**Hand-over after the customer visit: 384-well storage plate**

The customer runs compound and sample stores. They need a throwaway plate that holds 384 small liquid samples for freezing, dilution and robot pipetting. We expect 500,000 a year. It is a cheap consumable, so cost per plate matters a great deal.

**Must fit their equipment (ANSI/SLAS)**
- Footprint 127.76 x 85.48 mm, ±0.25
- Flange 2.41 ±0.38 mm high and at least 1.27 mm wide
- Overall height 14.35 ±0.25 mm
- Body above the flange 122.5 to 124.5 x 80.5 to 82.3 mm
- 24 x 16 wells at 4.5 mm pitch, centred on the footprint
- Wells at least 1 mm clear of the bench
- Stacks on itself and on any other plate with a standard top

**In use**
- 120 µL per well, with at least 1 mm free under the closure. Full plates get frozen.
- With a pipette tip stopped 1 mm above a well's lowest point, no more than 5 µL may lie below the tip.
- Closed with heat-seal film, each well separately; the sealer presses with 98 N. Some labs use silicone mats with plugs 3 mm deep and would like the same fill.
- Grippers squeeze with up to 20 N.
- Spun full at 3,500 x g in flat-floored carriers.
- -80 °C storage; one autoclave cycle at 121 °C.
- Samples in water, DMSO or ethanol.
- No more than 60 g empty, because their stores are loaded to the shelf limit.
- Operators and sensors must be able to tell which way round it lies.

**Our side**
We are a normal lab-plastics house: extrusion, thermoforming and moulding lines, a clean room, printing and welding, and a toolroom with milling and erosion. Outside suppliers cover sheet, film, rubber parts, machined parts, hot runners and sterilising.

---

**What the brief fixes**

1. **Loads.** A full plate carries 384 x 0.12 = 46 g of water, or 51 g of DMSO. At the 60 g limit it weighs up to 111 g, so at 3,500 x g it presses down with 0.111 x 9.81 x 3,500 = 3.8 kN. The sealer's 98 N and the gripper's 20 N are small beside that. The spin sizes the structure, and I design for 4,000 x g to have some reserve.

2. **Height is the scarce dimension.** The total is 14.35 mm. Bench clearance and a floor come off the bottom, and what remains must hold 120 µL at 4.5 mm pitch.

**Getting 120 µL into a 4.5 mm cell**

3. **Square wells with shared walls.** The mouth is 3.7 mm, which leaves 0.8 mm of wall between neighbours at the top. A round well of the same mouth, depth and taper holds about 109 µL, so it fails. The square one holds 137 µL to the brim. At 120 µL the liquid stands 17 / 13.5 = 1.26 mm below the top. Ice needs about 9% more room, 131 µL, and still fits.

4. **Taper of 1° a side.** The wells must release from their mould pins. At 2° the brim volume drops to about 123 µL and the free height to 0.2 mm. At 1° the shared walls grow from 0.8 mm at the top to 1.2 mm at the foot.

5. **V floor, 110° included.** A flat floor leaves over 10 µL below a tip stopped 1 mm up. Four facets at 110° leave about 3.5 µL. At 140° it would be about 6.6 µL, over the limit. All wetted corners are R0.4, because sharp corners wick liquid and hold residue.

6. **The underside follows each V.** The facets are 1.1 mm thick and end below in a flat about 1.1 mm square, 1.3 mm above the bench. A flat underside at that level would add 13.8 mm³ x 384 = 5.3 cm³, nearly 5 g. It would also leave lumps over 2 mm thick between the floors, which cool slowly and sink. Well depth is then 14.35 - 1.3 - 1.06 = 12.0 mm.

**Carrying the block from its edge**

7. **Hollow border.** The well block is 109.2 x 73.2 mm at the deck. A 1.2 mm deck joins it to a 1.2 mm skirt. A solid border would add about 15 g and take the plate to about 66 g, over the limit.

8. **Sixteen ribs, five on each long side and three on each end.** Each lines up with a well wall, so force runs straight into the block. They taper from 1.4 mm to 1.2 mm at 0.5° a side. Roots are R0.5 at ribs and block, and R0.7 where the skirt meets the flange.

9. **The well tips share the spin load.** The block sags under high g. From an estimated 1,700 x g its middle tips touch the flat carrier floor. At 4,000 x g I estimate that the tips take 1.0 kN of a water-filled plate's 3.8 kN and the flange takes the rest. Making the skirt stiff enough to carry everything would cost mass and cycle time.

**Sealing and stacking share the last millimetre**

10. **Raised land.** The tops of the well walls stand 0.3 mm above the deck as a flat grid, so the platen meets only the grid and the film closes each well separately.

11. **Stacking recess, 0.4 mm deep, inside the flange.** It is 124.7 x 82.5 mm at its step, and its whole wall slopes at 33° as a lead-in. The standard allows a land up to 0.76 mm above the deck, and the tips clear that by 1.3 - 0.4 - 0.76 = 0.14 mm. With a 0.8 mm recess they would be 0.26 mm too low and touch first. On its own kind, the tips clear the land below by 1.3 - 0.4 - 0.3 = 0.6 mm. With the plate pushed fully aside (about 1.2 mm), the step slips off the deck's edge on one side. The ribs' feet, 1.2 mm long, still overlap the deck there by more than 0.4 mm.

12. **Skirt draft of 2°.** The body runs from 123.4 x 81.4 mm at the flange to 122.6 x 80.6 mm at the deck. At 3° from the same base the top would fall below 122.5 mm.

13. **Two corner cuts, 8 x 8 mm, at the ends of row P.** They go down to a ledge at 7.7 mm and show which way the plate lies. A 9 mm cut would thin the mould steel between corner wall and block from 1.1 to 0.4 mm.

**Material and mould**

14. **Medical-grade polypropylene, unpigmented.** It resists water, DMSO and ethanol and melts near 160 °C. Polystyrene softens near 100 °C, so the autoclave rules it out.

15. **Injection moulding in one piece.** At 500,000 a year the tool is spread thin, and a closed one-piece cup has no joint to leak. Thermoformed sheet would thin out badly in wells 12 mm deep and 3.7 mm wide.

16. **Parting at the flange's top edge.** The plate shrinks onto the 384 well pins, so they stand in the ejector half. A stripper plate pushes on deck and flange and keeps off the land.

17. **Six edge gates in the flange.** One central gate would leave its stub among the tips that bear on the carrier, and plastic would flow 77 mm in plan to the corners. Six gates, each in line with a rib, cut the longest path to about 48 mm and feed the flange, which is 2.0 mm thick over the recess. Each is 3 x 1 mm. At a 1 s fill the shear rate is 6 x 9,400 / (3 x 1²) = 19,000 /s, which polypropylene bears. Each stub sits in a recess 0.4 mm deep and is trimmed 0.15 mm below the flange's face, so it stays off the locating surface.

**Making list**
- Plate: injection moulding, medical PP, clean room
- Well pins: 384 polished, hardened inserts, whose joints vent the land
- Opposite half: spark-eroded for hollow, ribs and recess
- Bought for the tool: hot runner with six drops
- Bought for the plate: resin only

**From press to box** (nothing is joined)
1. Mould, and take out by robot.
2. Trim the six gates.
3. Cool flat.
4. Check footprint, flatness and leaks.
5. Stack, bag and pack.

**Check against the brief**

| Target | Verdict |
|---|---|
| Footprint, height | Met as drawn, except across opposite gate recesses, which take off 2 x 0.4 = 0.8 mm: the gates must leave the flange's sides unless the customer exempts these spots. ±0.25 mm on the length means shrinkage must repeat within 0.2%; to be measured |
| Flange | Met to the skirt's face: 2.41 mm high, 2.0 mm wide, 1.6 mm at the gate recesses. The R0.7 root leaves 1.3 mm of that width flat, and 0.9 mm at the recesses, short of 1.27 mm: the root must shrink to R0.3 there |
| Body above flange | Met as drawn between the R0.7 root and the R0.3 deck edge. At the deck only 0.12 mm is in hand, so shrinkage must repeat within 0.1%; to be measured |
| Well grid | Met: A1 at 12.13 and 8.99 mm from the edges |
| Bench clearance 1 mm | Met at rest: 1.3 mm |
| Stacking | Clearance met as drawn: the tips stand 0.6 mm over the land of their own kind and 0.14 mm over the highest that the standard allows, 0.76 mm. Warp and sag come off these gaps and are to be measured on full plates. Whether a recess only 0.4 mm deep still holds a stack is to be tested |
| 120 µL, 1 mm free | Met: 1.26 mm |
| 5 µL below the tip | Met by geometry: 3.5 µL; real residue to be tested |
| Film, 98 N | Pressure met: 98 / 2,770 mm² = 0.04 MPa against a cold yield of about 33; seal to be tested |
| Mat at full fill | Missed. Plugs take 40 of the 137 µL and 1 mm free under them takes 13, so the limit is 84 µL. The height has no room for the missing 36 µL. Question to the customer: will the mat labs accept 84 µL, and use film for 120 µL? |
| Grip 20 N | Met. Between end ribs, with the pad spread over the skirt's height: 20 x 25.6 / 8 = 64 N·mm on 2.8 mm³ gives 23 MPa against a yield of about 33 |
| Spin 3,500 x g | Not shown: the estimate of 28 MPa at 4,000 x g leaves out the notch at the rib roots. Peak stress there to be worked out, then tested |
| -80 °C, 121 °C | Material suits the autoclave; flatness afterwards and knocks when frozen to be tested |
| Water, DMSO, ethanol | Met by the material |
| 60 g | Met: 51 g, of which the wells are 113 mm³ x 384 x 0.9 = 39 g |
| Which way round | Operators: met by the corner cuts, 8 x 8 mm, at row P only. Sensors must look there above 7.7 mm; to be confirmed with the customer |
| Low cost | Not costed; one material, one shot, no assembly. Resin, cycle time and tool to be priced before release |

**Trade-offs**
- The spin margin is small. I estimate about 28 MPa in ribs, skirt and flange at 4,000 x g, with higher points at the ribs' roots. This relies on friction or the carrier's walls stopping the flange from spreading. Without either, the rib roots would yield locally. That part I don't accept: the customer must confirm that their carriers hold the flange, or the ribs and their R0.5 roots must grow.
- Liquid pressure is no concern. DMSO at 4,000 x g gives 0.46 MPa, and the 1.0 mm outer well wall sees 0.46 x 3.3² / (2 x 1.0²) = 2.5 MPa.
- The plate also fits a nest turned by 180°. Only the corner cuts warn of it, and there is no lettering.
- The shallow recess leaves the plastic about 2.2 mm thick at the skirt's foot, where it cools slowly and may sink. The gates lie close by to pack it.

I hold back the release of the model that follows until a stack has been tested on the 0.4 mm recess and the points on footprint, flange, spin and price are settled.

design.py (build123d, millimetres) builds the pieces and their assembly, and ends with product, the parts list, where each made piece names the folder of its shop programs. Its other words: bodies: what moves as one, the first standing still; order: each copy with the way it comes from, and how far; carries: the load of its use; yearly: how many are made in a year; spec: the ratings, loads, sizes and flows of such a product.

FILE: design.py
"""384-well storage plate, 120 uL, square wells with V floors: one polypropylene moulding."""
from math import radians, sin, sqrt, tan

from build123d import *


# Flange: SBS plate (ANSI/SLAS 1, 2 and 3, short flange), for nests, stackers and rotor carriers
LENGTH, WIDTH, HEIGHT = 127.76, 85.48, 14.35
FLANGE_H, FLANGE_R = 2.41, 3.18
RIM = 1.25  # width of the resting edge
DRAFT, SKIRT_DRAFT, RIB_DRAFT = 1.0, 2.0, 0.5

# Skirt and deck: SBS top, for lids and grippers; sizes at bench level
BODY_L, BODY_W, BODY_R = 123.6, 81.6, 2.3
WALL = 1.2
LAND_H = 0.3  # height of the sealing grid over the deck
LAND_OVERRUN = 1.2  # its bars run so far past the middle of the outer walls
DECK_Z = HEIGHT - LAND_H
EDGE_R = 0.3  # the deck's edge and the stacking step's corner
ROOT_R, SKIRT_ROOT_R = 0.5, 0.7  # at the roots of ribs and block, and of the skirt
CORNER_CUT, LEDGE_Z = 8.0, 7.7  # at both ends of row P

# Wells: wells 384 (ANSI/SLAS 4), centred, so that A1 lies 12.13 and 8.99 from the edges
COLUMNS, ROWS, PITCH = 24, 16, 4.5
MOUTH = 3.7
WELL_R = 0.4  # in every wetted corner, against wicking and residue
LAND_W = PITCH - MOUTH
FIELD_L, FIELD_W = COLUMNS * PITCH, ROWS * PITCH
BLOCK_Z, BLOCK_R, BLOCK_WALL = 2.5, 1.5, 1.0
V_ANGLE = 110  # included; a well is 12 deep and holds 137 uL to the brim
FLOOR = 1.1  # even: the underside follows each V
TIP_Z = 1.3  # the flat under each V, which bears on the carrier in a spin

# Ribs, each in line with a well wall
RIB, SIDE_RIBS, END_RIBS = 1.4, 5, 3
SIDE_RIB_PITCH, END_RIB_PITCH = 5 * PITCH, 6 * PITCH
RIB_FOOT, RIB_RAMP = 1.2, 42

GATE_RECESS_R, GATE_RECESS_DEPTH = 7.0, 0.4
GATES = [Rot(Z=turn) * Pos(x, -WIDTH / 2) for turn in (0, 180) for x in (-SIDE_RIB_PITCH, SIDE_RIB_PITCH)]
GATES += [Rot(Z=turn) * Pos(0, -LENGTH / 2) for turn in (90, 270)]
GATE_W, GATE_H, GATE_TRIM = 3.0, 1.0, 0.15  # a gate's stub in each, trimmed under the flange's face

# Stacking: the recess takes any SBS top up to 124.5 x 82.3, and its step and the ribs' feet rest on that deck
RECESS_H = 0.4  # leaves the tips 0.14 over the highest land of an SBS top, 0.76
RECESS_LEAD = 33  # its whole wall is the lead-in

SLOPE, V_SLOPE = tan(radians(DRAFT)), 1 / tan(radians(V_ANGLE / 2))
SKIRT_SLOPE = tan(radians(SKIRT_DRAFT))
TOP_L, TOP_W = BODY_L - 2 * DECK_Z * SKIRT_SLOPE, BODY_W - 2 * DECK_Z * SKIRT_SLOPE


def hang(outline, top, bottom, draft=DRAFT):
    """A sketch extruded from the height top down to bottom, narrowing by the draft."""
    return [Solid.extrude_taper(face, (0, 0, top - bottom), draft).mirror(Plane.XY.offset(top / 2))
            for face in outline.sketch.faces()]


def level(shape, z):
    """The flat face of a part at height z."""
    return shape.faces().filter_by(Plane.XY).filter_by_position(Axis.Z, z - 0.01, z + 0.01)[0]


def body(inset):
    """The drafted body with its two corner cuts: its outside or, inset by a wall, its hollow."""
    side = CORNER_CUT * sqrt(2) + 2 * inset
    with BuildSketch() as corners:
        with Locations((-TOP_L / 2, -TOP_W / 2)):
            Rectangle(2 * side, side, rotation=-45)
        mirror(about=Plane.YZ)
    with BuildPart() as shape:
        with BuildSketch():
            RectangleRounded(BODY_L - 2 * inset, BODY_W - 2 * inset, BODY_R - inset)
        extrude(amount=DECK_Z - inset, taper=SKIRT_DRAFT)
        add(hang(corners, DECK_Z, LEDGE_Z - inset), mode=Mode.SUBTRACT)
    return shape.part


def well():
    """The room in one well: a tapered square ending in four facets, grown by WELL_R to round every corner."""
    apex = BLOCK_Z - PITCH / 2 * V_SLOPE + (FLOOR + WELL_R) / sin(radians(V_ANGLE / 2))
    shoulder, top = apex + PITCH * V_SLOPE, HEIGHT + WELL_R
    side = MOUTH - 2 * WELL_R + 2 * WELL_R * SLOPE
    with BuildSketch() as mouth:
        Rectangle(side, side)
    with BuildPart() as room:
        add(hang(mouth, top, BLOCK_Z))
        for plane in (Plane.XZ, Plane.YZ):
            with BuildSketch(plane):
                Polygon((0, apex), (PITCH, shoulder), (PITCH, top), (-PITCH, top), (-PITCH, shoulder), align=None)
            extrude(amount=PITCH, both=True, mode=Mode.INTERSECT)
        offset(amount=WELL_R, kind=Kind.ARC)
    return room.part


def pockets():
    """The hollow between skirt and well block, which the ribs part into sixteen pockets."""
    with BuildSketch() as block:
        border = 2 * BLOCK_WALL - LAND_W
        RectangleRounded(FIELD_L + border, FIELD_W + border, BLOCK_R)
    with BuildSketch() as across:
        with GridLocations(SIDE_RIB_PITCH, 0, SIDE_RIBS, 1):
            Rectangle(RIB, WIDTH)
    with BuildSketch() as along:
        with GridLocations(0, END_RIB_PITCH, 1, END_RIBS):
            Rectangle(LENGTH, RIB)
    ribs = hang(across, DECK_Z - WALL, 0, RIB_DRAFT) + hang(along, DECK_Z - WALL, 0, RIB_DRAFT)
    with BuildPart() as hollow:
        add(body(WALL))
        add(hang(block, DECK_Z - WALL, 0), mode=Mode.SUBTRACT)
        add(ribs, mode=Mode.SUBTRACT)
        roots = [edge for edge in hollow.edges(Select.NEW) if edge.center().Z > RECESS_H]
        fillet(roots + hollow.edges().group_by(Axis.Z)[-1], ROOT_R)
    return hollow.part


def make_plate():
    with BuildSketch() as footprint:
        RectangleRounded(LENGTH, WIDTH, FLANGE_R)
    with BuildSketch() as cell:
        Rectangle(PITCH, PITCH)

    with BuildPart() as plate:
        # Flange, with the gate recesses and stubs in its sides
        add(hang(footprint, FLANGE_H, 0))
        with Locations(GATES):
            with Locations((0, GATE_RECESS_DEPTH - GATE_RECESS_R, FLANGE_H / 2)):
                Cone(GATE_RECESS_R + FLANGE_H * SLOPE, GATE_RECESS_R, FLANGE_H, mode=Mode.SUBTRACT)
            with Locations((0, GATE_TRIM, FLANGE_H)):
                Box(GATE_W, RIM / 2, GATE_H, align=(Align.CENTER, Align.MIN, Align.MAX))

        # Skirt and deck, with the ribs and the well block left standing between the pockets
        add(body(0))
        fillet(level(plate, DECK_Z).edges(), EDGE_R)
        fillet(level(plate, FLANGE_H).inner_wires()[0].edges(), SKIRT_ROOT_R)
        add(pockets(), mode=Mode.SUBTRACT)

        # Stacking recess, and the ramp from the ribs' feet up to the block
        with BuildSketch():
            RectangleRounded(LENGTH - 2 * RIM, WIDTH - 2 * RIM, FLANGE_R - RIM)
        extrude(amount=RECESS_H, taper=RECESS_LEAD, mode=Mode.SUBTRACT)
        fillet(level(plate, RECESS_H).outer_wire().edges(), EDGE_R)
        with BuildSketch(Plane.XY.offset(RECESS_H)):
            Rectangle(BODY_L - 2 * (WALL + RIB_FOOT), BODY_W - 2 * (WALL + RIB_FOOT))
        extrude(amount=BLOCK_Z - RECESS_H, taper=RIB_RAMP, mode=Mode.SUBTRACT)

        # Raised land for heat-seal film, one bar on each wall
        with BuildSketch(Plane.XY.offset(DECK_Z)):
            Rectangle(FIELD_L + LAND_W, FIELD_W + LAND_W)
            with GridLocations(PITCH, 0, COLUMNS + 1, 1):
                Rectangle(LAND_W, FIELD_W + 2 * LAND_OVERRUN)
            with GridLocations(0, PITCH, 1, ROWS + 1):
                Rectangle(FIELD_L + 2 * LAND_OVERRUN, LAND_W)
        extrude(amount=LAND_H)

        # Wells, each with its V floor hanging under the block
        floor, room = hang(cell, BLOCK_Z, TIP_Z, V_ANGLE / 2), well()
        with GridLocations(PITCH, PITCH, COLUMNS, ROWS):
            add(floor)
            add(room, mode=Mode.SUBTRACT)
    return plate.part


if __name__ == "__main__":
    plate = make_plate()
    assembly = Compound(children=[
        Location((0, 0, 0)) * plate,  # Plate-1
    ])

GRIP = [0, -BODY_W / 2 + LEDGE_Z * SKIRT_SLOPE, LEDGE_Z]  # front of the skirt, over the middle rib
FILL_UL, MAT_FILL_UL = 120, 84  # open or under film; under a mat, whose plugs take 40 of a well's 137
PLUG_DEPTH, PIPETTE_DEPTH = 3, 11
GRAMS, FILL_GRAMS = 51, COLUMNS * ROWS * FILL_UL / 1000
EMPTY_N, FULL_N = round(GRAMS * 0.00981, 2), round((GRAMS + FILL_GRAMS) * 0.00981, 2)
SEALER_N, GRIPPER_N, RCF = 98, 20, 4000

product = {
    "name": "384-well storage plate, 120 uL, V floor",
    "yearly": 500000,
    # Natural, unpigmented polypropylene: the milky look is the material's own
    "pieces": {"Plate": {"folder": "plate", "material": "PP medical", "finish": "translucent white plastic"}},
    "bodies": {"plate": ["Plate-1"]},
    "order": [{"put": ["Plate-1"]}],
    "carries": [{"on": ["Plate-1"], "newtons": SEALER_N}],
    "spec": {
        "size": [LENGTH, WIDTH, HEIGHT],
        "grams": GRAMS,
        "mates": [["Plate-1", "SBS plate"], ["Plate-1", "SBS top"], ["Plate-1", "wells 384"]],
        "wetted": ["Plate-1"],
        "meets": ["water", "DMSO", "ethanol", "autoclave"],
        "range_c": [-80, 121],
        # In a plain flat carrier, whose friction or walls keep the flange from spreading, the well tips bear on
        # the floor from about 1700 x g. At the rating they pass on 1.0 of the filled plate's 3.8 kN, and ribs,
        # skirt and flange the rest, at about 28 MPa
        "rcf": RCF,
        "loads": [{"on": "Plate-1", "newtons": GRIPPER_N, "way": [0, 1, 0], "at": GRIP},
                  {"on": "Plate-1", "newtons": round(RCF * FULL_N), "way": [0, 0, -1]}],
        "acts": [
            {"act": "plate grip", "mate": "gripper fingers", "from": 0, "to": 0.5, "grip": "Plate-1", "at": GRIP,
             "by": ["finger pads on the ribbed skirt"],
             "curve": [[0, 0], [0.25, 7], [0.5, 15]], "source": "estimated: grippers squeeze with 5 to 20 N"},
            {"act": "lift", "mate": "SBS plate", "from": 0, "to": 20, "grip": "Plate-1", "at": GRIP,
             "by": [f"weight of the empty plate; the recess is free of the stack after {RECESS_H}"],
             "curve": [[0, EMPTY_N], [RECESS_H, EMPTY_N], [20, EMPTY_N]], "source": "worked"},
            {"act": "plate in nest", "mate": "SBS nest", "from": 0, "to": 4, "grip": "Plate-1", "at": GRIP,
             "by": ["the nest's spring rubbing on the flange"],
             "curve": [[0, 0], [1.5, 4], [2, 1.5], [3.9, 1.5], [4, 8]], "source": "estimated for a 3 N nest spring"},
            {"act": "pipette into the wells", "mate": "tip 10", "from": 0, "to": PIPETTE_DEPTH, "hold": "Plate-1",
             "at": [-(FIELD_L - PITCH) / 2, (FIELD_W - PITCH) / 2, HEIGHT],
             "by": ["nothing: the tip stops 1 above the low point"],
             "curve": [[0, 0], [PIPETTE_DEPTH, 0]], "source": "worked"},
            {"act": "heat-seal", "mate": "heat sealer", "from": 0, "to": 5, "hold": "Plate-1", "at": [0, 0, HEIGHT],
             "by": ["the platen's springs, borne by the land"],
             "curve": [[0, 0], [5, SEALER_N]], "source": "hand sealer's manual: 98 N at 5 mm past contact"},
            {"act": "carry filled and sealed to a rotor or freezer", "mate": "flat plate carrier", "from": 0, "to": 50,
             "grip": "Plate-1", "at": GRIP, "by": ["weight of the filled plate"],
             "curve": [[0, FULL_N], [50, FULL_N]], "source": "worked"},
            {"act": "seal peel", "mate": "sealing film", "from": 0, "to": FIELD_L, "hold": "Plate-1",
             "at": [-FIELD_L / 2, -FIELD_W / 2, HEIGHT], "by": ["adhesive: the film's heat-sealed layer on the land"],
             "curve": [[0, 0], [3, 15], [10, 9], [FIELD_L - 5, 9], [FIELD_L, 0]],
             "source": "estimated from the usual 5 to 40 N of a peelable film"},
            {"act": f"press a mat on wells that hold {MAT_FILL_UL} uL or less", "mate": "silicone mat",
             "from": 0, "to": PLUG_DEPTH, "hold": "Plate-1", "at": [0, 0, HEIGHT],
             "by": ["the plugs under one thumb, squeezed in the mouths"],
             "curve": [[0, 0], [1, 20], [2.8, 25], [PLUG_DEPTH, 40]],
             "source": "estimated; the sheet stops on the land, with the plugs 1.0 over the liquid"},
        ],
    },
}
